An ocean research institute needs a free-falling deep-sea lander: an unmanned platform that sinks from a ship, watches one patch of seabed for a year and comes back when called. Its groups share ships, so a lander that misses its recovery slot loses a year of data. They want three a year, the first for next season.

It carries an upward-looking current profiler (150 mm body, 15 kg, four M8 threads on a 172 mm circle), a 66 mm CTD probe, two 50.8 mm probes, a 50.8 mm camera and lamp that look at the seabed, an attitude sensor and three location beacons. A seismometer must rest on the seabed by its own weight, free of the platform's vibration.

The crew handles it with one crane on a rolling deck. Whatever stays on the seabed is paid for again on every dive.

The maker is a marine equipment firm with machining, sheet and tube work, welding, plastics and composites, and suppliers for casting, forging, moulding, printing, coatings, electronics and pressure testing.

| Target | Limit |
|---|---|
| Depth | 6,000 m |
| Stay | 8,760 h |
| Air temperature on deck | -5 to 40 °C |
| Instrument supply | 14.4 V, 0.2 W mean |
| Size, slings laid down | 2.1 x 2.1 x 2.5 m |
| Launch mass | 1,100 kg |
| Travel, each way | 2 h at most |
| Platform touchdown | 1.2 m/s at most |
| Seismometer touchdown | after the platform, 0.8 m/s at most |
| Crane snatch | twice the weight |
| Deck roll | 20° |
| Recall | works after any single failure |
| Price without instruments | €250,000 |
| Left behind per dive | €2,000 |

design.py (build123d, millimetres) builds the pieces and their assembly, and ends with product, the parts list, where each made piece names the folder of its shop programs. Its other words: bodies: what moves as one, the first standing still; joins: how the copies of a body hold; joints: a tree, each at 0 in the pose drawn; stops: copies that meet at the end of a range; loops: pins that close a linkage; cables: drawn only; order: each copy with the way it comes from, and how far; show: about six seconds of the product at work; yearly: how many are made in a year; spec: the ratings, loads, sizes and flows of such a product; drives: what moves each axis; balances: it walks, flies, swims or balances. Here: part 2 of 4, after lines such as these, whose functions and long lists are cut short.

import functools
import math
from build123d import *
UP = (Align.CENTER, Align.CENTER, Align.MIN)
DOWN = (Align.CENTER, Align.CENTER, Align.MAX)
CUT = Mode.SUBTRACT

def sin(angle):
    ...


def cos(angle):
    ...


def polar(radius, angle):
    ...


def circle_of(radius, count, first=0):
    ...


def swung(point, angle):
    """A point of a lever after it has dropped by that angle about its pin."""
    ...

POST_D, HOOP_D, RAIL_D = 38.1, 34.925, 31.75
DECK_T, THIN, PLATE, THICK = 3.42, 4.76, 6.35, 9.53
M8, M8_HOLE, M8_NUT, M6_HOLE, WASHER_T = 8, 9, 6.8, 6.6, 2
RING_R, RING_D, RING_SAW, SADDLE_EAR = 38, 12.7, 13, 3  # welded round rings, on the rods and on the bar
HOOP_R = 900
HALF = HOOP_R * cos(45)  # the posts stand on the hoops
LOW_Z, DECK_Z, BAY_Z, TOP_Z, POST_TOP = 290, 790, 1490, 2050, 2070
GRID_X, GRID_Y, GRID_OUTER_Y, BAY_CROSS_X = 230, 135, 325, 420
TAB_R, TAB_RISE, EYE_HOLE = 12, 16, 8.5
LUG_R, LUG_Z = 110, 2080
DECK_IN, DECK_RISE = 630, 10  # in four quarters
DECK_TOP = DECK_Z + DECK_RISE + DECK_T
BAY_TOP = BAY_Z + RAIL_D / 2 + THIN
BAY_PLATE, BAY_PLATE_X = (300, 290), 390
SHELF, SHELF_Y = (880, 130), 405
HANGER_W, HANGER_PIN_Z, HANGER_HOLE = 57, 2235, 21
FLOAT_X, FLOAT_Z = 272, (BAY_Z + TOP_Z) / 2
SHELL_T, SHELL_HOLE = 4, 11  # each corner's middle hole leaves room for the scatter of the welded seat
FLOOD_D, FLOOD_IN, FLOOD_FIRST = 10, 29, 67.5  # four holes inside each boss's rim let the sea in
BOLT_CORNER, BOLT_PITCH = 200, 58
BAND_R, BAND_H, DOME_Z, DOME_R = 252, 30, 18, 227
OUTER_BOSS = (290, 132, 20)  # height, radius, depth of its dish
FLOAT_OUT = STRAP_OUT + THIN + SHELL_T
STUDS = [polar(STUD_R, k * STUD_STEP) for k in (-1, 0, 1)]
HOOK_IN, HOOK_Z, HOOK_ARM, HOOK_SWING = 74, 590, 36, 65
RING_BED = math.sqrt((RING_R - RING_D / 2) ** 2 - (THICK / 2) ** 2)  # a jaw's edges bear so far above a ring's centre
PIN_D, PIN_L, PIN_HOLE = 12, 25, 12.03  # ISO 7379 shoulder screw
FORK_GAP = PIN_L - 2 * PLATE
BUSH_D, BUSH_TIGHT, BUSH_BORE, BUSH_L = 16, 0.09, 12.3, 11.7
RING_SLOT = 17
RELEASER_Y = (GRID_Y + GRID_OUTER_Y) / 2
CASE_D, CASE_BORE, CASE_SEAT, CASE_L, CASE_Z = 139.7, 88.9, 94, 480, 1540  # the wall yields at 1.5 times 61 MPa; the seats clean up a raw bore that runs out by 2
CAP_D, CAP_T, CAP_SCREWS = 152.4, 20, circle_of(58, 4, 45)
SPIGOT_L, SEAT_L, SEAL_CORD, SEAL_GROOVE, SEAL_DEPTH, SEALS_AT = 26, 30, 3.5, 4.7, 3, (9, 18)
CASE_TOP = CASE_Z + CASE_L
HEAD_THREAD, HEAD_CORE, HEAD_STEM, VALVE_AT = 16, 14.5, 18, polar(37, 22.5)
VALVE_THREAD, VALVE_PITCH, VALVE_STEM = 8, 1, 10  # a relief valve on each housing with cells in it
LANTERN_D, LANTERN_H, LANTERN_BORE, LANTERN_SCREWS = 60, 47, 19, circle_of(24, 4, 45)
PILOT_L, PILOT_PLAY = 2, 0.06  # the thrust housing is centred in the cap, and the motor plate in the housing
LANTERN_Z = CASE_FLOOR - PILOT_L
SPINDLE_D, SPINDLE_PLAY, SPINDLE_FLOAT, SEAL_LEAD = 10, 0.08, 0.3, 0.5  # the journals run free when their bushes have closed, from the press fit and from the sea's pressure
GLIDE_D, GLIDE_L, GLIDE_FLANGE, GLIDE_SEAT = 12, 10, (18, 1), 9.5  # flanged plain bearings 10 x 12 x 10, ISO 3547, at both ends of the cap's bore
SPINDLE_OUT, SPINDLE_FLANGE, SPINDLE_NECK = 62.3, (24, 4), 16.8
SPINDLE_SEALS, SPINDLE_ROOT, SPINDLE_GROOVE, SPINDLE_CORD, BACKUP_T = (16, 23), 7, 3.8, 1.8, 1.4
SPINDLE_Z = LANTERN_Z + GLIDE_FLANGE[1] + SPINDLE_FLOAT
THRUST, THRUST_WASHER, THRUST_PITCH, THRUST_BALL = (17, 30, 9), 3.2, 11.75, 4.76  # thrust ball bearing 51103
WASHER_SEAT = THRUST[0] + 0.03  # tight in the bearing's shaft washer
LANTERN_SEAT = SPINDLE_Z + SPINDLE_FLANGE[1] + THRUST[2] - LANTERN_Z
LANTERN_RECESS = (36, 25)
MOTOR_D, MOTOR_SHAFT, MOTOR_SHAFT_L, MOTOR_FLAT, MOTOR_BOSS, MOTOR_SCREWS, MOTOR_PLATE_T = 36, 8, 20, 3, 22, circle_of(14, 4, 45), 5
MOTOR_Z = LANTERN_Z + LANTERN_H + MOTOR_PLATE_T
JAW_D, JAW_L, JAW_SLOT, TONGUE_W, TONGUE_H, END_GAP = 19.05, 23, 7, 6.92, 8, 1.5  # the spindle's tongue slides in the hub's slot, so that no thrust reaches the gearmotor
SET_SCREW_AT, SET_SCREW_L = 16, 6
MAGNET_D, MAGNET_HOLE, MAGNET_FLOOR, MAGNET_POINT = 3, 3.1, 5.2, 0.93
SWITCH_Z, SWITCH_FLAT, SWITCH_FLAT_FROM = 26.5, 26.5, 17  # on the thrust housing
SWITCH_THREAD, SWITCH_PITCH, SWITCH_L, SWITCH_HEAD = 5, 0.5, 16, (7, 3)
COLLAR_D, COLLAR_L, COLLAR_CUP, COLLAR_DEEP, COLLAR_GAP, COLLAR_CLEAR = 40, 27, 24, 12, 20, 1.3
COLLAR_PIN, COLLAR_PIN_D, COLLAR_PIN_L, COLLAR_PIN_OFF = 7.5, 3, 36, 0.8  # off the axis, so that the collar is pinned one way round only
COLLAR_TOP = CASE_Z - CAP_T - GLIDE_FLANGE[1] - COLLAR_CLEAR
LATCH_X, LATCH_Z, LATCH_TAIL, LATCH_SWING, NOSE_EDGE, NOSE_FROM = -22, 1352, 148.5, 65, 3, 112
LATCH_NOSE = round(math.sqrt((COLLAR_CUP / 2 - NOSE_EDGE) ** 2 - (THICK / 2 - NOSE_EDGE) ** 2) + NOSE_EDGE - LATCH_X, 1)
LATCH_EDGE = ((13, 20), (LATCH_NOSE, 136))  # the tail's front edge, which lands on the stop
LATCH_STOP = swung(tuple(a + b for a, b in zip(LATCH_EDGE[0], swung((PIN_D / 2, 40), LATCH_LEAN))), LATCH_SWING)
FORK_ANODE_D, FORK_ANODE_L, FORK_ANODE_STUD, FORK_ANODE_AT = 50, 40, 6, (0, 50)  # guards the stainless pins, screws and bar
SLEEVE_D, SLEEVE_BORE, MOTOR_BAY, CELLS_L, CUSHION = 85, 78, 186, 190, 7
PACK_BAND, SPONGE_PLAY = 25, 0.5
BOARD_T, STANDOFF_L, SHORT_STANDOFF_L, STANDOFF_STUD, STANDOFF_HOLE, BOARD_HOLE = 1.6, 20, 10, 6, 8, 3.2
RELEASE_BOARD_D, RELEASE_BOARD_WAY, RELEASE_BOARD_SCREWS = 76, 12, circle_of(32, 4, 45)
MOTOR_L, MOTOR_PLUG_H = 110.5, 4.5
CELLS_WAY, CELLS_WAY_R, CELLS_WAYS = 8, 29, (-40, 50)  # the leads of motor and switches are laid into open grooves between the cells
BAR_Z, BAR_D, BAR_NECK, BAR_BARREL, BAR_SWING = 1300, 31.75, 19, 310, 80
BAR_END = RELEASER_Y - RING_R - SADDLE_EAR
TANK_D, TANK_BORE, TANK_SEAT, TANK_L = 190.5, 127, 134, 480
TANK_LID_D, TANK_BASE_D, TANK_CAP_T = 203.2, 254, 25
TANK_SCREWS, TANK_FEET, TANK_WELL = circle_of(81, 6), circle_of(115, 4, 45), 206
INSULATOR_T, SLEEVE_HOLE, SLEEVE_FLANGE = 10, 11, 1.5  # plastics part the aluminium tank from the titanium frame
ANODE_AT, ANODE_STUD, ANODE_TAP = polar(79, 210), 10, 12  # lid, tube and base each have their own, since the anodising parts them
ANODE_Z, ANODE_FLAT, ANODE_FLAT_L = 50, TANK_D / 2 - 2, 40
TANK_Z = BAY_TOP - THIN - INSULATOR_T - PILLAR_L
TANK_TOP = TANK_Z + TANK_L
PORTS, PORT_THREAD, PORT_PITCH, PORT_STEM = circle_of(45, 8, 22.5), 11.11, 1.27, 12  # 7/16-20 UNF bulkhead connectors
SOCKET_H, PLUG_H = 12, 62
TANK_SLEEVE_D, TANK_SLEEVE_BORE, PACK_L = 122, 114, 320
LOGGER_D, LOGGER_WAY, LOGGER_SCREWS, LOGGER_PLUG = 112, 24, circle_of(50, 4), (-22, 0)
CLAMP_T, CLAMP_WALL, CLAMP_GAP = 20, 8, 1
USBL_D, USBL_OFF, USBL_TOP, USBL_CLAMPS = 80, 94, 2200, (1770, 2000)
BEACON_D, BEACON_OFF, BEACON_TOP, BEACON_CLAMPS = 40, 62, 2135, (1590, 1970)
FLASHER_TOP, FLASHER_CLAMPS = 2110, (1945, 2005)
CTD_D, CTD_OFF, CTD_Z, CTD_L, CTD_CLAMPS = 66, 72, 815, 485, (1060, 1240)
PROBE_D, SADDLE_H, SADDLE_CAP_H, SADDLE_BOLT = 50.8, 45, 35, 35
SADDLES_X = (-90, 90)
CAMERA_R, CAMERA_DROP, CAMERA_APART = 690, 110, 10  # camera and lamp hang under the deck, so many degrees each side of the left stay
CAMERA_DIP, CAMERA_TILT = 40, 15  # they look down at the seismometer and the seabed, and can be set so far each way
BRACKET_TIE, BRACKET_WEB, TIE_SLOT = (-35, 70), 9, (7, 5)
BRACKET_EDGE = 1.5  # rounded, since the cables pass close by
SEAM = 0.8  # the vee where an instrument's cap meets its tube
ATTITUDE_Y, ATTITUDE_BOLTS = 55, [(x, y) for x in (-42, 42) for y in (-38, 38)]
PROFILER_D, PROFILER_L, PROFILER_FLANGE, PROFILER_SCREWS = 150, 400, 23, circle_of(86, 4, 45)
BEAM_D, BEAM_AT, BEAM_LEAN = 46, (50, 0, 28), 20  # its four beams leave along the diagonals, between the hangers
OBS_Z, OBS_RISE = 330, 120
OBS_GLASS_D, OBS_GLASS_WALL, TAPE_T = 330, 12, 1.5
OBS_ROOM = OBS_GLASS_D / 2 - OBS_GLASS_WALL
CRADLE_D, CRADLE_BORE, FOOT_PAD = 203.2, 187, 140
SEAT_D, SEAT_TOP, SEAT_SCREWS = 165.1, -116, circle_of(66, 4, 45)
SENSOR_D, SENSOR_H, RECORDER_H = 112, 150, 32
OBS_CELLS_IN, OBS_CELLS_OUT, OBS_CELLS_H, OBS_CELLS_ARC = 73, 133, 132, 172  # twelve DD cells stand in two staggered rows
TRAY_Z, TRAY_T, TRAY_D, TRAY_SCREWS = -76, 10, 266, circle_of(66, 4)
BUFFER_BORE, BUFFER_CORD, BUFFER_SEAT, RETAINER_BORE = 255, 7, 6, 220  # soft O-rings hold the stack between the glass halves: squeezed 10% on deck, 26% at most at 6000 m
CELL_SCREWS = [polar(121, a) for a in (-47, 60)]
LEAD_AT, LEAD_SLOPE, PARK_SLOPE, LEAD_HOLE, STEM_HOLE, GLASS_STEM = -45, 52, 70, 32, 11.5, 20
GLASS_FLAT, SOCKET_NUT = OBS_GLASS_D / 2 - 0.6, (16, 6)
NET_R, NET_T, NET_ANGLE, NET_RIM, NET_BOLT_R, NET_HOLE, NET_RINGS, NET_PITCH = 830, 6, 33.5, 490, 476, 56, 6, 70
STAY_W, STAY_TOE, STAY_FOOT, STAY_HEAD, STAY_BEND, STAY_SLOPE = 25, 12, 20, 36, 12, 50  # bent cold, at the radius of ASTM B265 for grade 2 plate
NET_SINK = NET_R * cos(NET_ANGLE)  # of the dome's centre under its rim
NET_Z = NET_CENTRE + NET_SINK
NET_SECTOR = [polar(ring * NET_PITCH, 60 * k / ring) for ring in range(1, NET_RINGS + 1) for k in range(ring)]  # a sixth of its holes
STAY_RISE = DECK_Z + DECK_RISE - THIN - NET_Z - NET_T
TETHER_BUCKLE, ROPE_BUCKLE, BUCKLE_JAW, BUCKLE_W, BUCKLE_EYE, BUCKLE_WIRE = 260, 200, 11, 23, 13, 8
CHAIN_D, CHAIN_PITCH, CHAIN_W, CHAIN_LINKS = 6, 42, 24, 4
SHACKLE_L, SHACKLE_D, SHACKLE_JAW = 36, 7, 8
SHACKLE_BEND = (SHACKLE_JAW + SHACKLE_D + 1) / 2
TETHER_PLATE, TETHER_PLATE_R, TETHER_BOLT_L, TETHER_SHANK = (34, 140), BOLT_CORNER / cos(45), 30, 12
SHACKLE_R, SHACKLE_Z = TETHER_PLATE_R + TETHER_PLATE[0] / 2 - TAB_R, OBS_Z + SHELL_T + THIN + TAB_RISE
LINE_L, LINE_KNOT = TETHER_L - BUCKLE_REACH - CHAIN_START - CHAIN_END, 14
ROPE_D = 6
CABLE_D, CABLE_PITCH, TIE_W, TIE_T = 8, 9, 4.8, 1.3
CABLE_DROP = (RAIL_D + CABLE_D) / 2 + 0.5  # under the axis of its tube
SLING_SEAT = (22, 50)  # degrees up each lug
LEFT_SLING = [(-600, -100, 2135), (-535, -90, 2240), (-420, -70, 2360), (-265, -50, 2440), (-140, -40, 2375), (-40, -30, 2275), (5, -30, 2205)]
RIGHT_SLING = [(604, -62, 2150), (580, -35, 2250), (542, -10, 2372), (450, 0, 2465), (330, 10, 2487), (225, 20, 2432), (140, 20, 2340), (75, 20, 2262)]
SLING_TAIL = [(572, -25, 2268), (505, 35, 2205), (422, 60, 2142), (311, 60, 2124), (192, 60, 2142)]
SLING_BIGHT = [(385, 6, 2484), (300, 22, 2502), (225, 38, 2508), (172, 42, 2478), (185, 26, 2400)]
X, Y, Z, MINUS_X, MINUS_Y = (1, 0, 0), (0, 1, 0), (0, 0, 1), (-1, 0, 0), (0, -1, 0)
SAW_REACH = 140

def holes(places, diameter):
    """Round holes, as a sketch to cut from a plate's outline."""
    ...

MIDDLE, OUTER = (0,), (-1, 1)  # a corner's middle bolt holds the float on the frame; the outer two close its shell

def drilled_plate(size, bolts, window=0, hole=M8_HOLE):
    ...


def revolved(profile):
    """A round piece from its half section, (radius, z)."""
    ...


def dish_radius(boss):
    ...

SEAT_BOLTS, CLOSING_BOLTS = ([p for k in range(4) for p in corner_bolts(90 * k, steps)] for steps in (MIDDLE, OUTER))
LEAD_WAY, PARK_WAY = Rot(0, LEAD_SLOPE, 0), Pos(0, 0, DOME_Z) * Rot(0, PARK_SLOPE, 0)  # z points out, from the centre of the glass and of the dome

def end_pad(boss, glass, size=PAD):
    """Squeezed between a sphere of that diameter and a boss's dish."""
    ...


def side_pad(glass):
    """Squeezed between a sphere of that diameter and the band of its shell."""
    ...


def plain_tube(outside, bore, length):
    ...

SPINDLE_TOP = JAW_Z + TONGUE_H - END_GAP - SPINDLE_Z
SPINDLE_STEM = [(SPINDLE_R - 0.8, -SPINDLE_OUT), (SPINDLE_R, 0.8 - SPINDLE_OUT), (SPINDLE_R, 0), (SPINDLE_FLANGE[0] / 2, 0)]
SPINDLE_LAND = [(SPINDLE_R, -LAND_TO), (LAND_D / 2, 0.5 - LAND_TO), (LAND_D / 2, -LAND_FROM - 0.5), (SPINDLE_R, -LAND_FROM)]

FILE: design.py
SPINDLE_HEAD = [(SPINDLE_FLANGE[0] / 2, SPINDLE_FLANGE[1]), (WASHER_SEAT / 2, SPINDLE_FLANGE[1]), (WASHER_SEAT / 2, SPINDLE_FLANGE[1] + THRUST_WASHER),
                (SPINDLE_NECK / 2, SPINDLE_FLANGE[1] + THRUST_WASHER + 1), (SPINDLE_NECK / 2, SPINDLE_TOP - 0.5), (SPINDLE_NECK / 2 - 0.5, SPINDLE_TOP)]
SPINDLE_PIN, SPINDLE_MAGNET = COLLAR_TOP - COLLAR_PIN - SPINDLE_Z, LANTERN_Z + SWITCH_Z - SPINDLE_Z


def make_spindle():
    with BuildPart() as spindle:
        add(revolved([(0, -SPINDLE_OUT), *SPINDLE_STEM[:2], *SPINDLE_LAND, *SPINDLE_STEM[2:], *SPINDLE_HEAD, (0, SPINDLE_TOP)]))
        with BuildSketch(Plane.XZ):
            with Locations(*[(SPINDLE_ROOT / 2, -z) for z in SPINDLE_SEALS]):
                Rectangle(3, SPINDLE_GROOVE, align=(Align.MIN, Align.CENTER))
        revolve(axis=Axis.Z, mode=CUT)
        with Locations(*[(0, s * (TONGUE_W + SPINDLE_NECK) / 2, SPINDLE_TOP) for s in (-1, 1)]):
            Box(2 * SPINDLE_NECK, SPINDLE_NECK, TONGUE_H, align=DOWN, mode=CUT)
        with Locations((COLLAR_PIN_OFF, 0, SPINDLE_PIN)):
            Cylinder(COLLAR_PIN_D / 2, SPINDLE_NECK, rotation=(90, 0, 0), mode=CUT)
        with Locations(Pos(MAGNET_FLOOR, 0, SPINDLE_MAGNET) * Rot(0, 90, 0)):
            Cylinder(MAGNET_HOLE / 2, SPINDLE_NECK, align=UP, mode=CUT)
            Cone(0, MAGNET_HOLE / 2, MAGNET_POINT, align=DOWN, mode=CUT)
    return spindle.part


JAW_BORE = MOTOR_SHAFT + 0.02


def make_coupling_hub():
    r, bore = JAW_D / 2, JAW_BORE / 2
    with BuildPart() as hub:
        add(revolved([(bore, 0), (r - 0.5, 0), (r, 0.5), (r, JAW_L - 0.5), (r - 0.5, JAW_L), (bore + 0.5, JAW_L), (bore, JAW_L - 0.5)]))
        Box(2 * JAW_D, JAW_SLOT, TONGUE_H, align=UP, mode=CUT)
        with Locations((0, 0, SET_SCREW_AT)):
            Cylinder(2, JAW_D, rotation=(0, 90, 0), align=UP, mode=CUT)  # M4, on the motor's flat
    return hub.part


COLLAR_PROFILE = [(SPINDLE_D / 2 + 0.5, COLLAR_L), (SPINDLE_D / 2, COLLAR_L - 0.5), (SPINDLE_D / 2, COLLAR_DEEP), (COLLAR_CUP / 2, COLLAR_DEEP), (COLLAR_CUP / 2, 0),
                  (COLLAR_D / 2 - 0.5, 0), (COLLAR_D / 2, 0.5), (COLLAR_D / 2, COLLAR_L - 0.5), (COLLAR_D / 2 - 0.5, COLLAR_L)]


def make_release_collar():
    """The latch's tail stands in the cup with 180 N, and leaves by the gap after half a turn. It is acetal, on which titanium can't gall."""
    with BuildPart() as collar:
        add(revolved(COLLAR_PROFILE))
        Box(COLLAR_D, COLLAR_GAP, COLLAR_DEEP, align=(Align.MAX, Align.CENTER, Align.MIN), mode=CUT)
        with Locations((COLLAR_PIN_OFF, 0, COLLAR_L - COLLAR_PIN)):
            Cylinder(COLLAR_PIN_D / 2, 2 * COLLAR_D, rotation=(90, 0, 0), mode=CUT)
    return collar.part


LANTERN_R = (LANTERN_D - PILOT_PLAY) / 2
LANTERN_PROFILE = [(THRUST[1] / 2 + 0.5, 0), (LANTERN_R - 0.5, 0), (LANTERN_R, 0.5), (LANTERN_R, LANTERN_H - 0.5), (LANTERN_R - 0.5, LANTERN_H),
                   (LANTERN_RECESS[0] / 2 + 0.5, LANTERN_H), (LANTERN_RECESS[0] / 2, LANTERN_H - 0.5), (LANTERN_RECESS[0] / 2, LANTERN_H - LANTERN_RECESS[1]),
                   (LANTERN_BORE / 2, LANTERN_H - LANTERN_RECESS[1]), (LANTERN_BORE / 2, LANTERN_SEAT), (THRUST[1] / 2 + 0.5, LANTERN_SEAT)]
M5_HOLE, M3_HOLE = 5.5, 3.4


def make_thrust_housing():
    """Takes the sea's 4.8 kN on the spindle, and carries the motor and both position switches."""
    with BuildPart() as housing:
        add(revolved(LANTERN_PROFILE))
        with Locations(*LANTERN_SCREWS):
            Cylinder(M5_HOLE / 2, LANTERN_H, align=UP, mode=CUT)
        with PolarLocations(SWITCH_FLAT, 2), Locations((0, 0, SWITCH_FLAT_FROM)):
            Box(LANTERN_D, LANTERN_D, LANTERN_H, align=(Align.MIN, Align.CENTER, Align.MIN), mode=CUT)
        with Locations((0, 0, SWITCH_Z)):
            Cylinder(SWITCH_THREAD / 2, LANTERN_D, rotation=(0, 90, 0), mode=CUT)  # M5 x 0.5
    return housing.part


PLATE_PILOT, PLATE_BORE, PLATE_TOP = (LANTERN_RECESS[0] - PILOT_PLAY) / 2, (MOTOR_BOSS + PILOT_PLAY) / 2, MOTOR_PLATE_T + PILOT_L
MOTOR_PLATE_PROFILE = [(PLATE_PILOT - 0.3, PLATE_TOP), (PLATE_PILOT, PLATE_TOP - 0.3), (PLATE_PILOT, MOTOR_PLATE_T), (LANTERN_R, MOTOR_PLATE_T), (LANTERN_R, 0),
                       (PLATE_BORE + 0.5, 0), (PLATE_BORE, 0.5), (PLATE_BORE, PLATE_TOP)]


def make_motor_plate():
    with BuildPart() as plate:
        add(revolved(MOTOR_PLATE_PROFILE))
        for screws, size in ((MOTOR_SCREWS, M3_HOLE), (LANTERN_SCREWS, M5_HOLE)):
            with Locations(*screws):
                Cylinder(size / 2, PLATE_TOP, align=UP, mode=CUT)
    return plate.part


def make_fork_cheek():
    """Sizes from the releaser's axis, at the height of the latch's pin."""
    top, well = CASE_Z - CAP_T - PLATE - LATCH_Z, COLLAR_TOP - COLLAR_L - LATCH_Z - 5
    with BuildPart() as cheek:
        with BuildSketch() as outline:
            Polygon((-42, -30), (24, -30), (58, -12), (58, 20), (44, 70), (70, top - 22), (70, top), (24, top), (24, well), (-24, well), (-24, top), (-70, top), (-70, top - 22), (-42, 70), align=None)
            fillet(outline.vertices().filter_by(lambda v: v.Y < top - 1), 5)
            with Locations((0, -32)):
                SlotCenterToCenter(40, RING_SLOT, rotation=90, mode=CUT)
            add(holes([(LATCH_X, 0), (LATCH_X + LATCH_STOP[0], LATCH_STOP[1])], PIN_HOLE), mode=CUT)
            add(holes([FORK_ANODE_AT], 6), mode=CUT)  # M6
        extrude(amount=PLATE)
    return cheek.part


def latch_blank():
    jaw = BAR_Z + RING_BED - LATCH_Z
    with BuildPart() as latch:
        with BuildSketch() as outline:
            Polygon((13, jaw), *LATCH_EDGE, (LATCH_NOSE, LATCH_TAIL), (21, LATCH_TAIL), (-20, 10), (-20, -14), (-4, -38), (28, -38), (33, jaw), align=None)
            fillet(outline.vertices().filter_by(lambda v: v.X < 0), 15)
            fillet(outline.vertices().filter_by(lambda v: v.X > 10 and v.Y < 0), 2)
            Circle(BUSH_D / 2, mode=CUT)
        extrude(amount=THICK)
    return latch.part


def make_latch():
    blank = latch_blank()
    with BuildPart() as latch:
        add(blank)
        with BuildSketch(Plane.XZ.offset(-LATCH_TAIL)):
            with Locations((LATCH_NOSE, THICK / 2)):
                Rectangle(2 * NOSE_EDGE, 2 * THICK)
                RectangleRounded(THICK, THICK, NOSE_EDGE, align=(Align.MAX, Align.CENTER), mode=CUT)
        extrude(amount=LATCH_TAIL - NOSE_FROM, mode=CUT)  # the nose is rounded where it bears in the cup
    return latch.part


BAR_HALF = [(BAR_D / 2, BAR_BARREL / 2 - 10), (BAR_NECK / 2, BAR_BARREL / 2 + 10), (BAR_NECK / 2, BAR_END), (0, BAR_END)]  # the rope slides off over the cone


def make_connecting_bar():
    with BuildPart() as bar:
        add(revolved([(r, -z) for r, z in BAR_HALF[::-1]] + BAR_HALF))
        with Locations(*[(0, 0, s * (RELEASER_Y - RING_R)) for s in (-1, 1)]):
            Cylinder(RING_SAW / 2, SAW_REACH, rotation=(90, 0, 0), mode=CUT)  # saddles for the rings
    return bar.part


# ---------------------------------------------------------------- clamps and net

def clamp_bolt(diameter, offset):
    return (POST_D / 2 + offset - diameter / 2) / 2


def twin_clamp(diameter, offset, hole):
    """A half of the clamp that a single bolt draws onto a post and an instrument: tapped, or a cap with a plain hole."""
    post, high, bolt = POST_D / 2 + CLAMP_WALL, diameter / 2 + CLAMP_WALL, clamp_bolt(diameter, offset)
    with BuildPart() as half:
        with BuildSketch():
            Polygon((-post, CLAMP_GAP), (offset + high, CLAMP_GAP), (offset + high, 0.42 * high), (offset + 0.42 * high, high), (bolt - 10, high), (-0.42 * post, post), (-post, 0.42 * post), align=None)
            Circle(POST_D / 2, mode=CUT)
            add(holes([(offset, 0)], diameter), mode=CUT)
        extrude(amount=CLAMP_T / 2, both=True)
        with Locations((bolt, 0)):
            Cylinder(hole / 2, 2 * high, rotation=(90, 0, 0), mode=CUT)
    return half.part


def make_usbl_clamp():
    return twin_clamp(USBL_D, USBL_OFF, M8)


def make_usbl_clamp_cap():
    return twin_clamp(USBL_D, USBL_OFF, M8_HOLE)


def make_beacon_clamp():
    return twin_clamp(BEACON_D, BEACON_OFF, M8)


def make_beacon_clamp_cap():
    return twin_clamp(BEACON_D, BEACON_OFF, M8_HOLE)


def make_ctd_clamp():
    return twin_clamp(CTD_D, CTD_OFF, M8)


def make_ctd_clamp_cap():
    return twin_clamp(CTD_D, CTD_OFF, M8_HOLE)


def saddle(height, hole):
    with BuildPart() as half:
        with BuildSketch():
            with Locations((0, CLAMP_GAP)):
                Rectangle(2 * SADDLE_BOLT + 22, height - CLAMP_GAP, align=(Align.CENTER, Align.MIN))
            Circle(PROBE_D / 2, mode=CUT)
        extrude(amount=CLAMP_T / 2, both=True)
        with Locations((-SADDLE_BOLT, 0), (SADDLE_BOLT, 0)):
            Cylinder(hole / 2, 2 * height, rotation=(90, 0, 0), mode=CUT)
    return half.part


def make_saddle():
    return saddle(SADDLE_H, M8)


def make_saddle_cap():
    return saddle(SADDLE_CAP_H, M8_HOLE)


def make_camera_bracket():
    """Welded on edge under the deck; its saddle turns about the upper bolt and is clamped in the slot. Sizes from the saddle's centre."""
    pivot = polar(SADDLE_BOLT, CAMERA_DIP + 90)
    with BuildLine() as swing:
        CenterArc(pivot, 2 * SADDLE_BOLT, CAMERA_DIP - 90 - CAMERA_TILT, 2 * CAMERA_TILT)
    with BuildPart() as bracket:
        with BuildSketch() as outline:
            Polygon((-50, CAMERA_DROP), (-50, 10), (-10, -55), (25, -55), (55, -20), (55, CAMERA_DROP), align=None)
            fillet(outline.vertices().filter_by(lambda v: v.Y < CAMERA_DROP - 1), 10)
            add(holes([pivot], M8_HOLE), mode=CUT)
            SlotArc(swing.edge(), M8_HOLE, mode=CUT)
            with Locations(BRACKET_TIE), GridLocations(0, BRACKET_WEB + TIE_SLOT[1], 1, 2):
                Rectangle(*TIE_SLOT, mode=CUT)
        extrude(amount=THIN)
        sides = bracket.edges().filter_by(Axis.Y).group_by(Axis.X)
        fillet(sides[0] + sides[-1], BRACKET_EDGE)  # runs on round the lower corners
    return bracket.part


def net_dome(lift):
    """The body under the net's lower skin, or so far above it."""
    with BuildPart() as dome:
        with BuildSketch(Plane.XZ):
            with Locations((0, -NET_SINK)):
                Circle(NET_R + lift)
            Rectangle(NET_RIM, NET_R, align=Align.MIN, mode=Mode.INTERSECT)
        revolve(axis=Axis.Z)
    return dome.part


def make_limit_net():
    """Polyethylene, nearly half holes: it lets the water through, and gives when the seismometer meets it."""
    with BuildPart() as net:
        Cylinder(NET_RIM, NET_T, align=UP)
        add(net_dome(NET_T))
        add(net_dome(0), mode=CUT)
        with PolarLocations(0, 6), Locations(*NET_SECTOR):
            Cylinder(NET_HOLE / 2, NET_R, align=UP, mode=CUT)
        with PolarLocations(NET_BOLT_R, 4):
            Cylinder(SHELL_HOLE / 2, NET_T, align=UP, mode=CUT)
    return net.part


def make_net_stay():
    """A cranked strip from the net's rim up to the deck; sizes from its bolt."""
    corner = (STAY_BEND + THIN / 2) * math.tan(math.radians(STAY_SLOPE / 2))
    low, high = STAY_FOOT + corner, STAY_FOOT + corner + STAY_RISE / math.tan(math.radians(STAY_SLOPE))
    with BuildPart() as stay:
        with BuildLine(Plane.XZ.shift_origin((0, 0, THIN / 2))):
            FilletPolyline((-STAY_TOE, 0), (low, 0), (high, STAY_RISE), (high + corner + STAY_HEAD, STAY_RISE), radius=STAY_BEND + THIN / 2)
        with BuildSketch(Plane.YZ.offset(-STAY_TOE)):
            Rectangle(STAY_W, THIN, align=(Align.CENTER, Align.MIN))
        sweep()
        Cylinder(M8_HOLE / 2, THIN, align=UP, mode=CUT)
    return stay.part


# ---------------------------------------------------------------- seismometer

CRADLE_TOP = OUTER_BOSS[0] - OUTER_BOSS[2] + dish_radius(OUTER_BOSS) - math.sqrt((dish_radius(OUTER_BOSS) + SHELL_T) ** 2 - (CRADLE_BORE / 2) ** 2)
CRADLE_SEAT = 35.5  # degrees from the pole, where it bears on the glass
cradle_cone = lambda r: (r, (OBS_GLASS_D / 2 - r * sin(CRADLE_SEAT)) / cos(CRADLE_SEAT))
CRADLE_PROFILE = [cradle_cone(CRADLE_BORE / 2), cradle_cone(CRADLE_D / 2 - 2), (CRADLE_D / 2, cradle_cone(CRADLE_D / 2 - 2)[1]), (CRADLE_D / 2, CRADLE_TOP), (CRADLE_BORE / 2, CRADLE_TOP)]


CRADLE_VENT_Z = CRADLE_TOP - 12


def make_glass_cradle():
    with BuildPart() as cradle:
        add(revolved(CRADLE_PROFILE))
        with Locations((0, 0, CRADLE_VENT_Z)):
            Cylinder(FLOOD_D / 2, 2 * CRADLE_D, rotation=(0, 90, 0), mode=CUT)
    return cradle.part


def make_obs_foot_pad():
    """Presses the sphere up into its cradle with twice its weight, so that it moves with the shell; set down at 1 m/s it gives 19, and the glass takes under 6 g."""
    return end_pad(OUTER_BOSS, OBS_GLASS_D, FOOT_PAD)


def make_tether_plate():
    return drilled_plate(TETHER_PLATE, [(0, k * BOLT_PITCH) for k in OUTER], hole=M6_HOLE)


def make_obs_side_pad():
    return side_pad(OBS_GLASS_D + 2 * TAPE_T)


SEAT_R = OBS_ROOM - 1.5  # on a soft bed, since the glass shrinks by 0.5% at 6000 m
SEAT_TAP = 11.5


def make_seat_bed():
    with BuildPart() as bed:
        with BuildSketch(Plane.XZ):
            Circle(OBS_ROOM)
            Circle(SEAT_R, mode=CUT)
            Rectangle(SEAT_D / 2, OBS_GLASS_D, align=(Align.MIN, Align.MAX), mode=Mode.INTERSECT)
        revolve(axis=Axis.Z)
    return bed.part


def make_sensor_seat():
    """Bonded into the lower hemisphere, it couples the sensor to the ground."""
    with BuildPart() as seat:
        with BuildSketch(Plane.XZ):
            Circle(SEAT_R)
            with Locations((0, SEAT_TOP)):
                Rectangle(SEAT_D / 2, SEAT_R, align=(Align.MIN, Align.MAX), mode=Mode.INTERSECT)
        revolve(axis=Axis.Z)
        with Locations(*[(*p, SEAT_TOP) for p in SEAT_SCREWS]):
            Cylinder(2.5, SEAT_TAP + 2, align=DOWN, mode=CUT)  # M5
    return seat.part


def stack_blank(bore, screws):
    with BuildPart() as blank:
        with BuildSketch():
            Circle(TRAY_D / 2)
            Circle(bore / 2, mode=CUT)
            add(holes(screws + [(s * x, s * y) for x, y in CELL_SCREWS for s in (-1, 1)], M5_HOLE), mode=CUT)
        extrude(amount=TRAY_T)
    return blank.part


TRAY, RETAINER = (SENSOR_D + 1, TRAY_SCREWS), (RETAINER_BORE, [])


def stack_plate(bore, screws):
    """The batteries are screwed to its upper face; the rebate round its lower edge carries a buffer ring."""
    with BuildPart() as plate:
        add(stack_blank(bore, screws))
        with BuildSketch():
            Circle(TRAY_D)
            Circle(BUFFER_BORE / 2, mode=CUT)
        extrude(amount=BUFFER_SEAT, mode=CUT)
    return plate.part


def make_battery_tray():
    return stack_plate(*TRAY)


def make_battery_retainer():
    return stack_plate(*RETAINER)


def make_hemisphere():
    with BuildPart() as glass:
        with BuildSketch(Plane.XZ):
            Circle(OBS_GLASS_D / 2)
            Circle(OBS_ROOM, mode=CUT)
            Rectangle(OBS_GLASS_D, OBS_GLASS_D, align=Align.MIN, mode=Mode.INTERSECT)
        revolve(axis=Axis.Z)
    return glass.part

def make_ported_hemisphere():
    with BuildPart() as glass:
        add(make_hemisphere())
        with Locations(Rot(0, 50, 0) * Pos(0, 0, OBS_GLASS_D / 2 - 2)):
            Cylinder(10, 14, align=UP)  # self-sealing vacuum port
        with Locations(Rot(0, 0, LEAD_AT) * LEAD_WAY):
            Cylinder(STEM_HOLE / 2, OBS_GLASS_D, align=UP, mode=CUT)
            Cylinder(12, OBS_ROOM + 0.1, align=UP, mode=CUT)  # ground flats for the penetrator's seal and nut
            with Locations((0, 0, GLASS_FLAT)):
                Cylinder(16, 5, align=UP, mode=CUT)
    return glass.part


def make_sealing_tape():
    with BuildPart() as tape:
        with BuildSketch(Plane.XZ):
            Circle(OBS_GLASS_D / 2 + TAPE_T)
            Circle(OBS_GLASS_D / 2, mode=CUT)
            Rectangle(OBS_GLASS_D, 50, align=(Align.MIN, Align.CENTER), mode=Mode.INTERSECT)
        revolve(axis=Axis.Z)
    return tape.part


def make_seismic_sensor():
    """Three components in a self-levelling gimbal, with a foot flange and a flange for the tray."""
    r, ledge = SENSOR_D / 2, TRAY_Z - SEAT_TOP
    with BuildPart() as sensor:
        add(revolved([(0, 0), (74, 0), (74, 6), (r, 6), (r, ledge - 10), (72, ledge - 10), (72, ledge), (r, ledge), (r, SENSOR_H), (0, SENSOR_H)]))
        with Locations(*SEAT_SCREWS):
            Cylinder(M5_HOLE / 2, 6, align=UP, mode=CUT)
            with Locations((0, 0, 6)):
                Cylinder(7, ledge, align=UP, mode=CUT)  # way for the driver
        with Locations(*[(*p, ledge) for p in TRAY_SCREWS]):
            Cylinder(2.5, 10, align=DOWN, mode=CUT)
        with Locations(*[(x, 0, SENSOR_H) for x in RECORDER_SCREWS]):
            Cylinder(2.5, 14, align=DOWN, mode=CUT)
    return sensor.part


RECORDER_SCREWS = (-46, 46)


def make_recorder():
    with BuildPart() as recorder:
        Box(106, 60, 6, align=UP)
        Box(76, 60, RECORDER_H, align=UP)
        with Locations(*[(x, 0) for x in RECORDER_SCREWS]):
            Cylinder(M5_HOLE / 2, 6, align=UP, mode=CUT)
    return recorder.part


def make_obs_battery():
    with BuildPart() as pack:
        with BuildSketch(Plane.XZ.rotated((0, 0, -OBS_CELLS_ARC / 2))):
            with Locations((OBS_CELLS_IN, 0)):
                Rectangle(OBS_CELLS_OUT - OBS_CELLS_IN, OBS_CELLS_H, align=Align.MIN)
        revolve(axis=Axis.Z, revolution_arc=OBS_CELLS_ARC)
        with Locations(*CELL_SCREWS):
            Cylinder(2.5, 14, align=UP, mode=CUT)
        with Locations(*[(x, -y, OBS_CELLS_H) for x, y in CELL_SCREWS]):
            Cylinder(2.5, 14, align=DOWN, mode=CUT)
    return pack.part


# ---------------------------------------------------------------- bought units

def make_gearmotor():
    """36 mm planetary gearmotor with encoder; its face lies on z = 0, the shaft points up."""
    r = MOTOR_D / 2
    with BuildPart() as motor:
        add(revolved([(0, -MOTOR_L), (16, -MOTOR_L), (16, -96.5), (r - 0.1, -96.5), (r - 0.1, -39.5), (r, -39.5), (r, 0), (MOTOR_BOSS / 2, 0), (MOTOR_BOSS / 2, 2.5), (4.1, 2.5), (4.1, -7), (0, -7)]))
        with Locations(*MOTOR_SCREWS):
            Cylinder(1.5, 7, align=DOWN, mode=CUT)
        with Locations((0, 0, -MOTOR_L)):
            Box(15, 5, MOTOR_PLUG_H, align=DOWN)  # six-way plug
    return motor.part


def make_motor_shaft():
    with BuildPart() as shaft:
        add(revolved([(0, -7), (MOTOR_SHAFT / 2, -7), (MOTOR_SHAFT / 2, MOTOR_SHAFT_L - 0.4), (MOTOR_SHAFT / 2 - 0.4, MOTOR_SHAFT_L), (0, MOTOR_SHAFT_L)]))
        with Locations((MOTOR_FLAT + MOTOR_SHAFT / 2, 0, MOTOR_SHAFT_L)):
            Box(MOTOR_SHAFT, MOTOR_SHAFT, 15, align=DOWN, mode=CUT)
    return shaft.part


def thrust_ring(bore, outside, level):
    with BuildPart() as washer:
        add(Pos(0, 0, level) * plain_tube(outside, bore, THRUST_WASHER))
        with Locations((0, 0, THRUST[2] / 2)):
            Torus(THRUST_PITCH, THRUST_BALL / 2 + 0.02, mode=CUT)
    return washer.part


def make_thrust_race():
    """The housing washer with the balls in their cage."""
    bore, outside, high = THRUST
    with BuildPart() as race:
        add(thrust_ring(bore + 1, outside, high - THRUST_WASHER))
        with BuildSketch(Plane.XZ):
            with Locations((THRUST_PITCH, high / 2)):
                Rectangle(THRUST_BALL + 0.8, 1.6)
        revolve(axis=Axis.Z)
        with Locations(*[(*p, high / 2 + 0.05) for p in circle_of(THRUST_PITCH, 12, 15)]):
            Sphere(THRUST_BALL / 2 + 0.05)
    return race.part


def make_thrust_washer():
    return thrust_ring(THRUST[0], THRUST[1] - 0.2, 0)


def make_transducer():
    return revolved([(0, -HEAD_STEM), (HEAD_THREAD / 2, -HEAD_STEM), (HEAD_THREAD / 2, 0), (28, 0), (28, 62), (22, 70), (0, 70)])


def make_position_switch():
    """Its head stands on z = 0; the sensing face points down."""
    with BuildPart() as switch:
        with BuildSketch():
            RegularPolygon(SWITCH_HEAD[0] / 2, 6, major_radius=False)
        extrude(amount=SWITCH_HEAD[1])
        Cylinder(SWITCH_THREAD / 2, SWITCH_L, align=DOWN)
    return switch.part


def make_spindle_bush():
    """Its flange stands on z = 0."""
    bore, skin, (flange, high) = SPINDLE_D / 2 + 0.02, GLIDE_D / 2 + 0.03, GLIDE_FLANGE
    return revolved([(bore, high - GLIDE_L), (skin - 0.3, high - GLIDE_L), (skin, high + 0.5 - GLIDE_L), (skin, 0), (flange / 2, 0), (flange / 2, high), (bore + 0.5, high), (bore, 0)])


def make_relief_valve():
    with BuildPart() as valve:
        add(revolved([(0, -VALVE_STEM), (VALVE_THREAD / 2, -VALVE_STEM), (VALVE_THREAD / 2, 0), (7.5, 0), (7.5, 13), (6.5, 14), (0, 14)]))
        with BuildSketch(Plane.XY.offset(14)):
            RegularPolygon(2.5, 6, major_radius=False)
        extrude(amount=-4, mode=CUT)
    return valve.part


def battery_pack(diameter, length, bore):
    """Two bands of sponge tape centre it in the tube's raw bore."""
    with BuildPart() as pack:
        Cylinder(diameter / 2, length, align=UP)
        with Locations((0, 0, PACK_BAND), (0, 0, length - PACK_BAND)):
            Cylinder((bore - SPONGE_PLAY) / 2, PACK_BAND)
    return pack.part


def make_releaser_battery():
    with BuildPart() as pack:
        add(battery_pack(SLEEVE_D, CELLS_L, CASE_BORE))
        with BuildSketch():
            for angle in CELLS_WAYS:
                SlotCenterPoint(polar(SLEEVE_D / 2, angle), polar(CELLS_WAY_R, angle), CELLS_WAY)
        extrude(amount=CELLS_L, mode=CUT)
    return pack.part


def make_main_battery():
    return battery_pack(TANK_SLEEVE_D, PACK_L, TANK_BORE)


def make_backup_ring():
    with BuildPart() as ring:
        add(plain_tube(SPINDLE_D - 0.02, SPINDLE_ROOT + 0.02, BACKUP_T))
        with Locations((SPINDLE_D / 2, 0, BACKUP_T / 2)):
            Box(SPINDLE_D / 2, SPINDLE_D, 0.1, rotation=(30, 0, 0), mode=CUT)
    return ring.part


def make_bolt_sleeve():
    r = SLEEVE_HOLE / 2 - 0.1
    return revolved([(4.1, -4.5), (r, -4.5), (r, 0), (10, 0), (10, SLEEVE_FLANGE), (4.1, SLEEVE_FLANGE)])


def make_anode():
    with BuildPart() as anode:
        with BuildSketch():
            RegularPolygon(15, 6, major_radius=False)
        extrude(amount=20)
        Cylinder(3, ANODE_STUD, align=DOWN)
    return anode.part


def make_fork_anode():
    with BuildPart() as anode:
        Cylinder(FORK_ANODE_D / 2, FORK_ANODE_L, align=UP)
        fillet(anode.edges().sort_by(Axis.Z)[-1], 4)
        Cylinder(3, FORK_ANODE_STUD, align=DOWN)
        with BuildSketch(Plane.XY.offset(FORK_ANODE_L)):
            RegularPolygon(4, 6, major_radius=False)
        extrude(amount=-8, mode=CUT)
    return anode.part


def bulkhead_socket(stem):
    with BuildPart() as socket:
        with BuildSketch():
            RegularPolygon(9.5, 6, major_radius=False)
        extrude(amount=SOCKET_H)
        Cylinder(PORT_THREAD / 2, stem, align=DOWN)
        with Locations((0, 0, SOCKET_H)):
            Cylinder(8, 20, align=UP)  # M16 x 1.5 for the plug's locking sleeve
    return socket.part


def make_socket_nut():
    with BuildPart() as nut:
        with BuildSketch():
            RegularPolygon(SOCKET_NUT[0] / 2, 6, major_radius=False)
            Circle(PORT_THREAD / 2, mode=CUT)
        extrude(amount=SOCKET_NUT[1])
    return nut.part


def make_cable_plug():
    return revolved([(8, 0), (11, 0), (11, 32), (8, 36), (5, PLUG_H), (0, PLUG_H), (0, 20), (8, 20)])


def seams(radius, *heights):
    return [point for z in heights for point in ((radius, z - SEAM), (radius - SEAM, z), (radius, z + SEAM))]


def probe(diameter, length, *caps):
    """A round housing along z with its plug on the upper end, and its caps' seams at those heights."""
    r = diameter / 2
    return [*seams(r, *caps), (r, length - 2), (r - 2, length), (10, length), (10, length + 28), (5, length + LEAD), (0, length + LEAD)]


LEAD = 50  # length of an instrument's plug


def make_usbl_body():
    return revolved([(0, -560), (USBL_D / 2 - 3, -560), (USBL_D / 2, -557), (USBL_D / 2, -105), (44, -105), (44, -70), (0, -70)])


def make_usbl_head():
    with BuildPart() as head:
        Cylinder(47, 70, align=DOWN)
        fillet(head.edges().group_by(Axis.Z)[-1], 6)
    return head.part


def make_iridium_beacon():
    return revolved([(0, -560), (BEACON_D / 2, -560), (BEACON_D / 2, -60), (15, -55), (15, -8), (9, 0), (0, 0)])


def make_flasher():
    return revolved([(0, -300), (BEACON_D / 2, -300), (BEACON_D / 2, -50), (17, -48), (17, -10), (10, 0), (0, 0)])


def make_ctd():
    guard, cap, vent = 170, 25, (0, -22, CTD_L)
    with BuildPart() as ctd:
        add(revolved([(24, 0), (28, 0), (28, guard), (CTD_D / 2, guard), *probe(CTD_D, CTD_L, guard + cap, CTD_L - cap), (0, 50), (9, 50), (9, guard - 10), (24, guard - 10)]))
        with BuildSketch(Plane.XZ, Plane.YZ):
            with Locations((0, 82)):
                SlotOverall(130, 26, rotation=90)
            with Locations((0, 110)):
                Rectangle(20, 124, mode=CUT)
        extrude(amount=CTD_D, both=True, mode=CUT)  # windows of the sensor guard
        with Locations(vent):
            Cylinder(4, 36, align=UP)  # purge port
    return ctd.part


HYDROPHONE_L, PROBE_L, CAMERA_L, CAMERA_CAP = 330, 300, 130, 12


def make_hydrophone():
    cap, cage_r, cage_l, cage_wire, hoops = 10, 22, 102, 3, 3  # the element and its cage of hoops sit on the recorder's cap
    with BuildPart() as hydrophone:
        add(revolved([(0, -90), (10, -90), (14, -84), (14, -20), (9, -10), (9, 0), (PROBE_D / 2, 0), *probe(PROBE_D, HYDROPHONE_L, cap, HYDROPHONE_L - cap)]))
        with PolarLocations(cage_r, 3):
            Cylinder(cage_wire / 2, cage_l, align=DOWN)
        with BuildSketch(*[Plane.XY.offset(-cage_l * (k + 1) / hoops) for k in range(hoops)]):
            Circle(cage_r + cage_wire)
            Circle(cage_r - cage_wire, mode=CUT)
        extrude(amount=cage_wire)
    return hydrophone.part


def make_water_probe():
    return revolved([(0, 0), (PROBE_D / 2, 0), *probe(PROBE_D, PROBE_L)])


def make_camera():
    return revolved([(0, 3), (18, 3), (20, 0), (PROBE_D / 2, 0), *probe(PROBE_D, CAMERA_L, CAMERA_L - CAMERA_CAP)])


def make_lamp():
    return revolved([(0, 6), (14, 6), (21, 0), (PROBE_D / 2, 0), *probe(PROBE_D, CAMERA_L, CAMERA_L - CAMERA_CAP)])


ATTITUDE_BASE, ATTITUDE_R, ATTITUDE_H, ATTITUDE_LID, ATTITUDE_SCREWS = 16, 36, 70, 10, circle_of(28, 4, 45)


def make_attitude_sensor():
    lid_screw = socket_screw(5, 16)
    with BuildPart() as sensor:
        Box(110, 100, ATTITUDE_BASE, align=UP)
        add(revolved([(0, 0), (ATTITUDE_R, 0), *seams(ATTITUDE_R, ATTITUDE_H - ATTITUDE_LID), (ATTITUDE_R, ATTITUDE_H), (0, ATTITUDE_H)]))
        with Locations(*[(*p, ATTITUDE_H) for p in ATTITUDE_SCREWS]):
            add(lid_screw)
        with Locations((0, 0, 40)):
            Cylinder(9, ATTITUDE_R + LEAD, rotation=(0, -90, 0), align=UP)
        with Locations(*ATTITUDE_BOLTS):
            Cylinder(M8_HOLE / 2, ATTITUDE_BASE, align=UP, mode=CUT)
    return sensor.part


def make_current_profiler():
    """Hangs by its flange under the top plate and looks up through it."""
    r = PROFILER_D / 2
    with BuildPart() as profiler:
        add(revolved([(0, 30), (r - 35, 30), (r, 16), (r, 0), (96, 0), (96, -PROFILER_FLANGE), (r, -PROFILER_FLANGE), (r, -PROFILER_L),
                      (10, -PROFILER_L), (10, -PROFILER_L - 28), (5, -PROFILER_L - LEAD), (0, -PROFILER_L - LEAD)]))
        with PolarLocations(0, 4, 45), Locations(Pos(BEAM_AT) * Rot(0, BEAM_LEAN, 0)):
            Cylinder(BEAM_D / 2, 12, align=DOWN)
        with Locations(*PROFILER_SCREWS):
            Cylinder(4, PROFILER_FLANGE, align=DOWN, mode=CUT)
    return profiler.part


def turnbuckle(length):
    """Jaw and eye; the jaw's pin is at the origin, the eye's centre so far along x."""
    with BuildPart() as buckle:
        with BuildSketch(Plane.XZ):
            with Locations((13, 0)):
                SlotCenterToCenter(26, 20)
            Circle(EYE_HOLE / 2, mode=CUT)
        extrude(amount=BUCKLE_W / 2, both=True)
        Box(48, BUCKLE_JAW, 30, mode=CUT)
        with Locations((30, 0)):
            Cylinder(5, length - 42, rotation=(0, 90, 0), align=UP)
        with BuildSketch(Plane.XY):
            with Locations((length / 2 + 8, 0)):
                SlotOverall(length - 100, 28)
                SlotOverall(length - 130, 15, mode=CUT)
        extrude(amount=7, both=True)
        with BuildSketch(Plane.YZ.offset(53), Plane.YZ.offset(length - 43)):
            RegularPolygon(8, 6, major_radius=False)
        extrude(amount=6)  # lock nuts
        with Locations((length, 0)):
            Torus(BUCKLE_EYE, BUCKLE_WIRE / 2)
    return buckle.part


def make_tether_turnbuckle():
    return turnbuckle(TETHER_BUCKLE)


def make_rope_turnbuckle():
    return turnbuckle(ROPE_BUCKLE)


def make_shackle():
    """A D shackle; its bolt stands on the z axis."""
    with BuildPart() as shackle:
        with BuildLine(Plane.XZ):
            Line((5, SHACKLE_BEND), (SHACKLE_L, SHACKLE_BEND))
            ThreePointArc((SHACKLE_L, SHACKLE_BEND), (SHACKLE_L + SHACKLE_BEND, 0), (SHACKLE_L, -SHACKLE_BEND))
            Line((SHACKLE_L, -SHACKLE_BEND), (5, -SHACKLE_BEND))
        with BuildSketch(Plane.YZ.offset(5)):
            with Locations((0, SHACKLE_BEND)):
                Circle(SHACKLE_D / 2)
        sweep()
        with Locations((0, 0, SHACKLE_BEND), (0, 0, -SHACKLE_BEND)):
            Cylinder(9.5, SHACKLE_D + 1)
        Cylinder(EYE_HOLE / 2, 40, mode=CUT)
    return shackle.part


def make_chain():
    """DIN 763 links along x; the first one bears at the origin."""
    with BuildPart() as link:
        with BuildLine() as path:
            r = (CHAIN_W - CHAIN_D) / 2
            side = (CHAIN_PITCH + CHAIN_D) / 2 - r
            Line((-side, r), (side, r))
            ThreePointArc((side, r), (side + r, 0), (side, -r))
            Line((side, -r), (-side, -r))
            ThreePointArc((-side, -r), (-side - r, 0), (-side, r))
        with BuildSketch(Plane.YZ):
            with Locations((r, 0)):
                Circle(CHAIN_D / 2)
        sweep(path=path.line)
    return Part([Location((CHAIN_PITCH / 2 + k * (CHAIN_PITCH - 0.02), 0, 0), (90 * (1 - k % 2), 0, 0)) * link.part.solid() for k in range(CHAIN_LINKS)])


def make_tether_line():
    """A soft shackle: it is passed open through the chain's last link and the turnbuckle's eye, shut over its button knot, and seized at both eyes."""
    r = ROPE_D / 2
    small, large = (r + wire / 2 + 0.1 for wire in (CHAIN_D, BUCKLE_WIRE))
    with BuildPart() as line:
        Torus(small, r, rotation=(90, 0, 0))
        with Locations((LINE_L, 0)):
            Torus(large, r, rotation=(90, 0, 0))
        with BuildSketch(Plane.YZ.offset(small - 1)):
            with GridLocations(0, ROPE_D - 1, 1, 2):
                Circle(r - 0.2)  # its two legs lie together
        extrude(amount=LINE_L - small - large + 2)
        with Locations(Pos(LINE_L / 2, 0, r) * Rot(0, 90, 0)):
            Sphere(LINE_KNOT / 2)
    return line.part


def cable_tie(core, drop, cables):
    """Drawn round a tube or a web, and so many cables under it."""
    with BuildPart() as tie:
        with BuildSketch() as bundle:
            add(core)
            with Locations((0, -drop)), GridLocations(CABLE_PITCH, 0, cables, 1):
                Circle(CABLE_D / 2 + 0.2)
            make_hull()
            inside = bundle.face()
            offset(amount=TIE_T)
            with Locations((0, -drop - CABLE_D / 2 - 3)):
                Rectangle(7, 5)  # the head
            add(inside, mode=CUT)
        extrude(amount=TIE_W / 2, both=True)
    return tie.part


def make_bundle_tie():
    return cable_tie(holes([(0, 0)], RAIL_D + 0.04), CABLE_DROP, 2)


def make_cable_tie():
    return cable_tie(holes([(0, 0)], RAIL_D + 0.04), CABLE_DROP, 1)


WEB_DROP = (THIN + CABLE_D) / 2 + 0.5


def make_bracket_tie():
    with BuildSketch() as web:
        RectangleRounded(BRACKET_WEB + 0.04, THIN + 0.04, 0.1)
    return cable_tie(web.sketch, WEB_DROP, 1)


def sling_run(points, width, depth, twist):
    """A length of round sling, bunched at its ends, folded along its length and twisted."""
    path = Edge.make_spline([Vector(p) for p in points])
    sizes = (0.5, 0.75, 0.92, 1, 1, 0.97, 0.85, 0.72, 0.6)
    sections = []
    for k, size in enumerate(sizes):
        t = k / (len(sizes) - 1)
        plane = Plane(path @ t, x_dir=Vector(Y).cross(path % t), z_dir=path % t)
        folds = [(size * width / 2 * cos(a), size * depth / 2 * sin(a) * fold) for a, fold in zip(range(0, 360, 36), (1, 1.3, 0.7, 1.2, 1.2) * 2)]
        sections.append(Face(Wire.make_polygon([plane.from_local_coords(swung(p, twist * (t - 0.5))) for p in folds])))
    with BuildPart() as run:
        loft(sections)
    return run.part


def lug_loop(side, angle):
    """Where a sling is choked on the left (-1) or right (1) lug."""
    return Plane((side * HALF, -LUG_R * cos(angle), LUG_Z + LUG_R * sin(angle)), z_dir=(0, sin(angle), cos(angle)))


def make_left_sling():
    with BuildPart() as sling:
        add(sling_run(LEFT_SLING, 92, 54, 130))
        with Locations(lug_loop(-1, SLING_SEAT[0])):
            Torus(RAIL_D / 2 + 16.1, 16)
    return sling.part


def make_right_sling():
    with BuildPart() as sling:
        add(sling_run(RIGHT_SLING, 96, 58, -150))
        add(sling_run(SLING_TAIL, 90, 20, 50))
        add(sling_run(SLING_BIGHT, 56, 70, 30))
        with Locations(lug_loop(1, SLING_SEAT[1])):
            Torus(RAIL_D / 2 + 16.1, 16)
    return sling.part


# ---------------------------------------------------------------- standard parts

HEXAGONS = {6: (10, 4, 5.2, 7), 8: (13, 5.3, M8_NUT, 9.2), 10: (16, 6.4, 8.4, 11.4), 16: (24, 10, 14.8, 19.7), 20: (30, 12.5, 18, 24)}  # across flats, head, nut, nut with its insert
SOCKET_HEADS = {3: (5.5, 2.5), 5: (8.5, 4), 8: (13, 6)}


def collar_of(size, flange):
    return revolved([(0, 0), (flange / 2, 0), (flange / 2, 1.2), (0.75 * size, 2.8), (0, 2.8)])


def hex_bolt(size, length, flange=0):
    with BuildPart() as bolt:
        with BuildSketch():
            RegularPolygon(HEXAGONS[size][0] / 2, 6, major_radius=False)
        extrude(amount=HEXAGONS[size][1] + (2.8 if flange else 0))
        if flange:
            add(collar_of(size, flange))
        Cylinder(size / 2, length, align=DOWN)
    return bolt.part


def lock_nut(size, flange=0):
    flats, _, high, whole = HEXAGONS[size]
    with BuildPart() as nut:
        with BuildSketch():
            RegularPolygon(flats / 2, 6, major_radius=False)
        extrude(amount=high)
        if flange:
            add(collar_of(size, flange))
        Cylinder(0.47 * flats, whole, align=UP)
        Cylinder(size / 2, whole, align=UP, mode=CUT)
    return nut.part


def socket_screw(size, length):
    head, key = SOCKET_HEADS[size]
    with BuildPart() as screw:
        Cylinder(head / 2, size, align=UP)
        Cylinder(size / 2, length, align=DOWN)
        with BuildSketch(Plane.XY.offset(size)):
            RegularPolygon(key / 2, 6, major_radius=False)
        extrude(amount=-0.55 * size, mode=CUT)
    return screw.part


def make_shoulder_screw():
    with BuildPart() as screw:
        add(revolved([(0, 9), (9, 9), (9, 0), (PIN_D / 2, 0), (PIN_D / 2, -PIN_L), (5, -PIN_L), (5, -PIN_L - 16), (0, -PIN_L - 16)]))
        with BuildSketch(Plane.XY.offset(9)):
            RegularPolygon(3, 6, major_radius=False)
        extrude(amount=-5, mode=CUT)
    return screw.part


def make_set_screw():
    with BuildPart() as screw:
        add(revolved([(0, -SET_SCREW_L), (1.5, -SET_SCREW_L), (2, 0.5 - SET_SCREW_L), (2, 0), (0, 0)]))
        with BuildSketch():
            RegularPolygon(1, 6, major_radius=False)
        extrude(amount=-1.5, mode=CUT)
    return screw.part


def standoff(length):
    with BuildPart() as pillar:
        with BuildSketch():
            RegularPolygon(2.75, 6, major_radius=False)
        extrude(amount=length)
        Cylinder(1.5, STANDOFF_STUD, align=DOWN)
        with Locations((0, 0, length)):
            Cylinder(1.5, STANDOFF_HOLE, align=DOWN, mode=CUT)
    return pillar.part


def round_bar(diameter, length, align=UP):
    with BuildPart() as bar:
        Cylinder(diameter / 2, length, align=align)
    return bar.part


def o_ring(bore, cord):
    with BuildPart() as ring:
        Torus((bore + cord) / 2, cord / 2)
    return ring.part


# ---------------------------------------------------------------- places

def spot(place, *point):
    return [round(v, 3) for v in (place * Pos(*point)).position]


def way(place, *direction):
    return [round(v, 5) for v in (place * Pos(*direction)).position - place.position]


FLIP, STAND, LIE = Rot(180, 0, 0), Rot(90, 0, 0), Rot(-90, 0, 0)
BOTH = (-1, 1)
SIDES = [Rot(0, 0, 90 * k) for k in range(4)]  # front, right, back, left
SPOKES = [side * Rot(0, 0, -90) for side in SIDES]  # x points out through the middle of that side
CORNERS = [side * Rot(0, 0, -45) * Pos(HOOP_R, 0) for side in SIDES]  # front right first
GRID_YS = (-GRID_OUTER_Y, -GRID_Y, GRID_Y, GRID_OUTER_Y)
HOOKS = [Rot(0, 0, a) * Pos(HOOK_IN - HOOP_R, 0, HOOK_Z) * STAND for a in (45, 225)]  # front left, back right
FLOATS = [side * Pos(s * FLOAT_X, -FLOAT_OUT, FLOAT_Z) * STAND for side in SIDES for s in BOTH]
STRAP_TURNS = {1: (Rot(0, 0, 0), FLIP), -1: (Rot(0, 180, 0), Rot(0, 0, 180))}  # upper and lower strap on that side of a float
STRAPS = lambda outward: [f * Pos(0, 0, -SHELL_T - THIN / 2) * turn * Pos(0, 0, -THIN / 2) for k, f in enumerate(FLOATS) for turn in STRAP_TURNS[BOTH[k % 2] * outward]]
FLOAT_BOLTS = [f * Pos(*p) for f in FLOATS for p in SEAT_BOLTS]
FOAM_STUDS = [spoke * Pos(*p, DECK_TOP) for spoke in SPOKES for p in STUDS]
RELEASERS = [Pos(0, s * RELEASER_Y) for s in BOTH]
UPPER_CAPS = [r * Pos(0, 0, CASE_TOP) for r in RELEASERS]
LOWER_CAPS = [r * Pos(0, 0, CASE_Z) * FLIP for r in RELEASERS]
STEADIES = [side * Pos(0, RELEASER_Y, BAY_TOP) for side in (SIDES[2], SIDES[0])]
SPINDLE_GROOVES = [r * Pos(0, 0, SPINDLE_Z - z + SPINDLE_GROOVE / 2 - BACKUP_T) for r in RELEASERS for z in SPINDLE_SEALS]  # the back-up ring lies on the dry side
MOTORS = [r * Pos(0, 0, MOTOR_Z) * FLIP for r in RELEASERS]
SWITCHES = [r * side * Pos(SWITCH_FLAT, 0, LANTERN_Z + SWITCH_Z) * Rot(0, 90, 0) for r in RELEASERS for side in SIDES[::2]]  # shut, open
FORKS = [r * Pos(0, 0, LATCH_Z) * STAND for r in RELEASERS]
FORK_ANODES = [f * Pos(*FORK_ANODE_AT) * Rot(a, 0, 0) * Pos(0, 0, PIN_L / 2) for f, a in zip(FORKS, (0, 180))]  # on the outer cheeks
LATCHES = [f * Pos(LATCH_X, 0) for f in FORKS]
PINS = HOOKS + LATCHES + [p * Pos(*LATCH_STOP) for p in LATCHES]
CHEEKS = (FORK_GAP / 2, -FORK_GAP / 2 - PLATE)
HANGER_PINS = [Pos(0, s * (GRID_OUTER_Y + PLATE / 2), HANGER_PIN_Z) * Rot(-90 * s, 0, 0) for s in BOTH]
TANK = Pos(-BAY_PLATE_X, 0)
TANK_CAPS = [TANK * Pos(0, 0, TANK_TOP), TANK * Pos(0, 0, TANK_Z) * FLIP]
PORT_PLACES = [TANK_CAPS[0] * Pos(*p, TANK_CAP_T) for p in PORTS]
TANK_BOLTS = [TANK * Pos(*p, BAY_TOP) for p in TANK_FEET]
ANODES = [cap * Pos(*ANODE_AT, TANK_CAP_T) for cap in TANK_CAPS] + [TANK * Pos(ANODE_FLAT, 0, TANK_Z + ANODE_Z) * Rot(0, 90, 0)]
BOARDS = [cap * Pos(0, 0, -SPIGOT_L - SHORT_STANDOFF_L) * FLIP for cap in UPPER_CAPS]  # the sockets of all three boards face their batteries
LOGGER = TANK_CAPS[0] * Pos(0, 0, -SPIGOT_L - STANDOFF_L) * FLIP
BOARD_POSTS, LOGGER_POSTS = [b * Pos(*p) for b in BOARDS for p in RELEASE_BOARD_SCREWS], [LOGGER * Pos(*p) for p in LOGGER_SCREWS]
USBL_POST, BEACON_POST, FLASHER_POST, CTD_POST = CORNERS[0] * Rot(0, 0, 180), CORNERS[0] * Rot(0, 0, 90), CORNERS[1] * Rot(0, 0, 180), CORNERS[1] * Rot(0, 0, 225)
USBL_GRIPS = [USBL_POST * Pos(0, 0, z) for z in USBL_CLAMPS]
BEACON_GRIPS = [BEACON_POST * Pos(0, 0, z) * FLIP for z in BEACON_CLAMPS] + [FLASHER_POST * Pos(0, 0, z) for z in FLASHER_CLAMPS]
CTD_GRIPS = [CTD_POST * Pos(0, 0, z) for z in CTD_CLAMPS]
GRIP_BOLTS = [g * Pos(clamp_bolt(d, off), d / 2 + CLAMP_WALL) * LIE
              for grips, d, off in ((USBL_GRIPS, USBL_D, USBL_OFF), (BEACON_GRIPS, BEACON_D, BEACON_OFF), (CTD_GRIPS, CTD_D, CTD_OFF)) for g in grips]
PROBES = [Pos(0, s * SHELF_Y, BAY_TOP + SADDLE_H) for s in BOTH]
BRACKETS = [SPOKES[3] * Rot(0, 0, s * CAMERA_APART) * Pos(CAMERA_R, 0, DECK_Z + DECK_RISE - CAMERA_DROP) * STAND for s in BOTH]  # the lamp's, the camera's
CAMERA_PLACES = [b * Rot(0, 0, CAMERA_DIP) for b in BRACKETS]  # x points to the plug
SADDLES = [p * Pos(x, 0) * Rot(0, 0, 90) * STAND for p in PROBES for x in SADDLES_X] + [c * Rot(0, -90 * s, 0) * Rot(0, 0, 90) for c, s in zip(CAMERA_PLACES, BOTH)]
BRACKET_OFF, CAMERA_OUT = SADDLE_H + THIN / 2, 80  # the window stands so far ahead of its saddle
ATTITUDE = Pos(BAY_PLATE_X, ATTITUDE_Y, BAY_TOP)
PROFILER = Pos(0, 0, TOP_Z - THIN / 2)
OBS = Pos(0, 0, OBS_Z)
OBS_LID = OBS * Rot(0, 0, LEAD_AT)
CLOSERS = [f * Pos(*p) for f in FLOATS for p in CLOSING_BOLTS]
OBS_CORNERS = [OBS * spoke * Pos(TETHER_PLATE_R, 0) for spoke in SPOKES]
TETHER_BOLTS = [c * Pos(0, k * BOLT_PITCH) for c in OBS_CORNERS for k in OUTER]
PENETRATOR = OBS_LID * LEAD_WAY * Pos(0, 0, GLASS_FLAT)
PARKING = OBS_LID * PARK_WAY * Pos(0, 0, math.sqrt(DOME_R ** 2 - (STEM_HOLE / 2) ** 2))
SOCKET_NUTS = [OBS_LID * LEAD_WAY * Pos(0, 0, OBS_ROOM + 0.1), OBS_LID * PARK_WAY * Pos(0, 0, math.sqrt((DOME_R - SHELL_T) ** 2 - SOCKET_NUT[0] ** 2 / 3))]
OBS_EYES = [spoke * Pos(SHACKLE_R, 0, SHACKLE_Z) for spoke in SPOKES]
SHACKLE_EYE = SHACKLE_BEND + (SHACKLE_D + 1) / 2
STAYS = [spoke * Pos(NET_BOLT_R, 0, NET_Z + NET_T) for spoke in SPOKES]
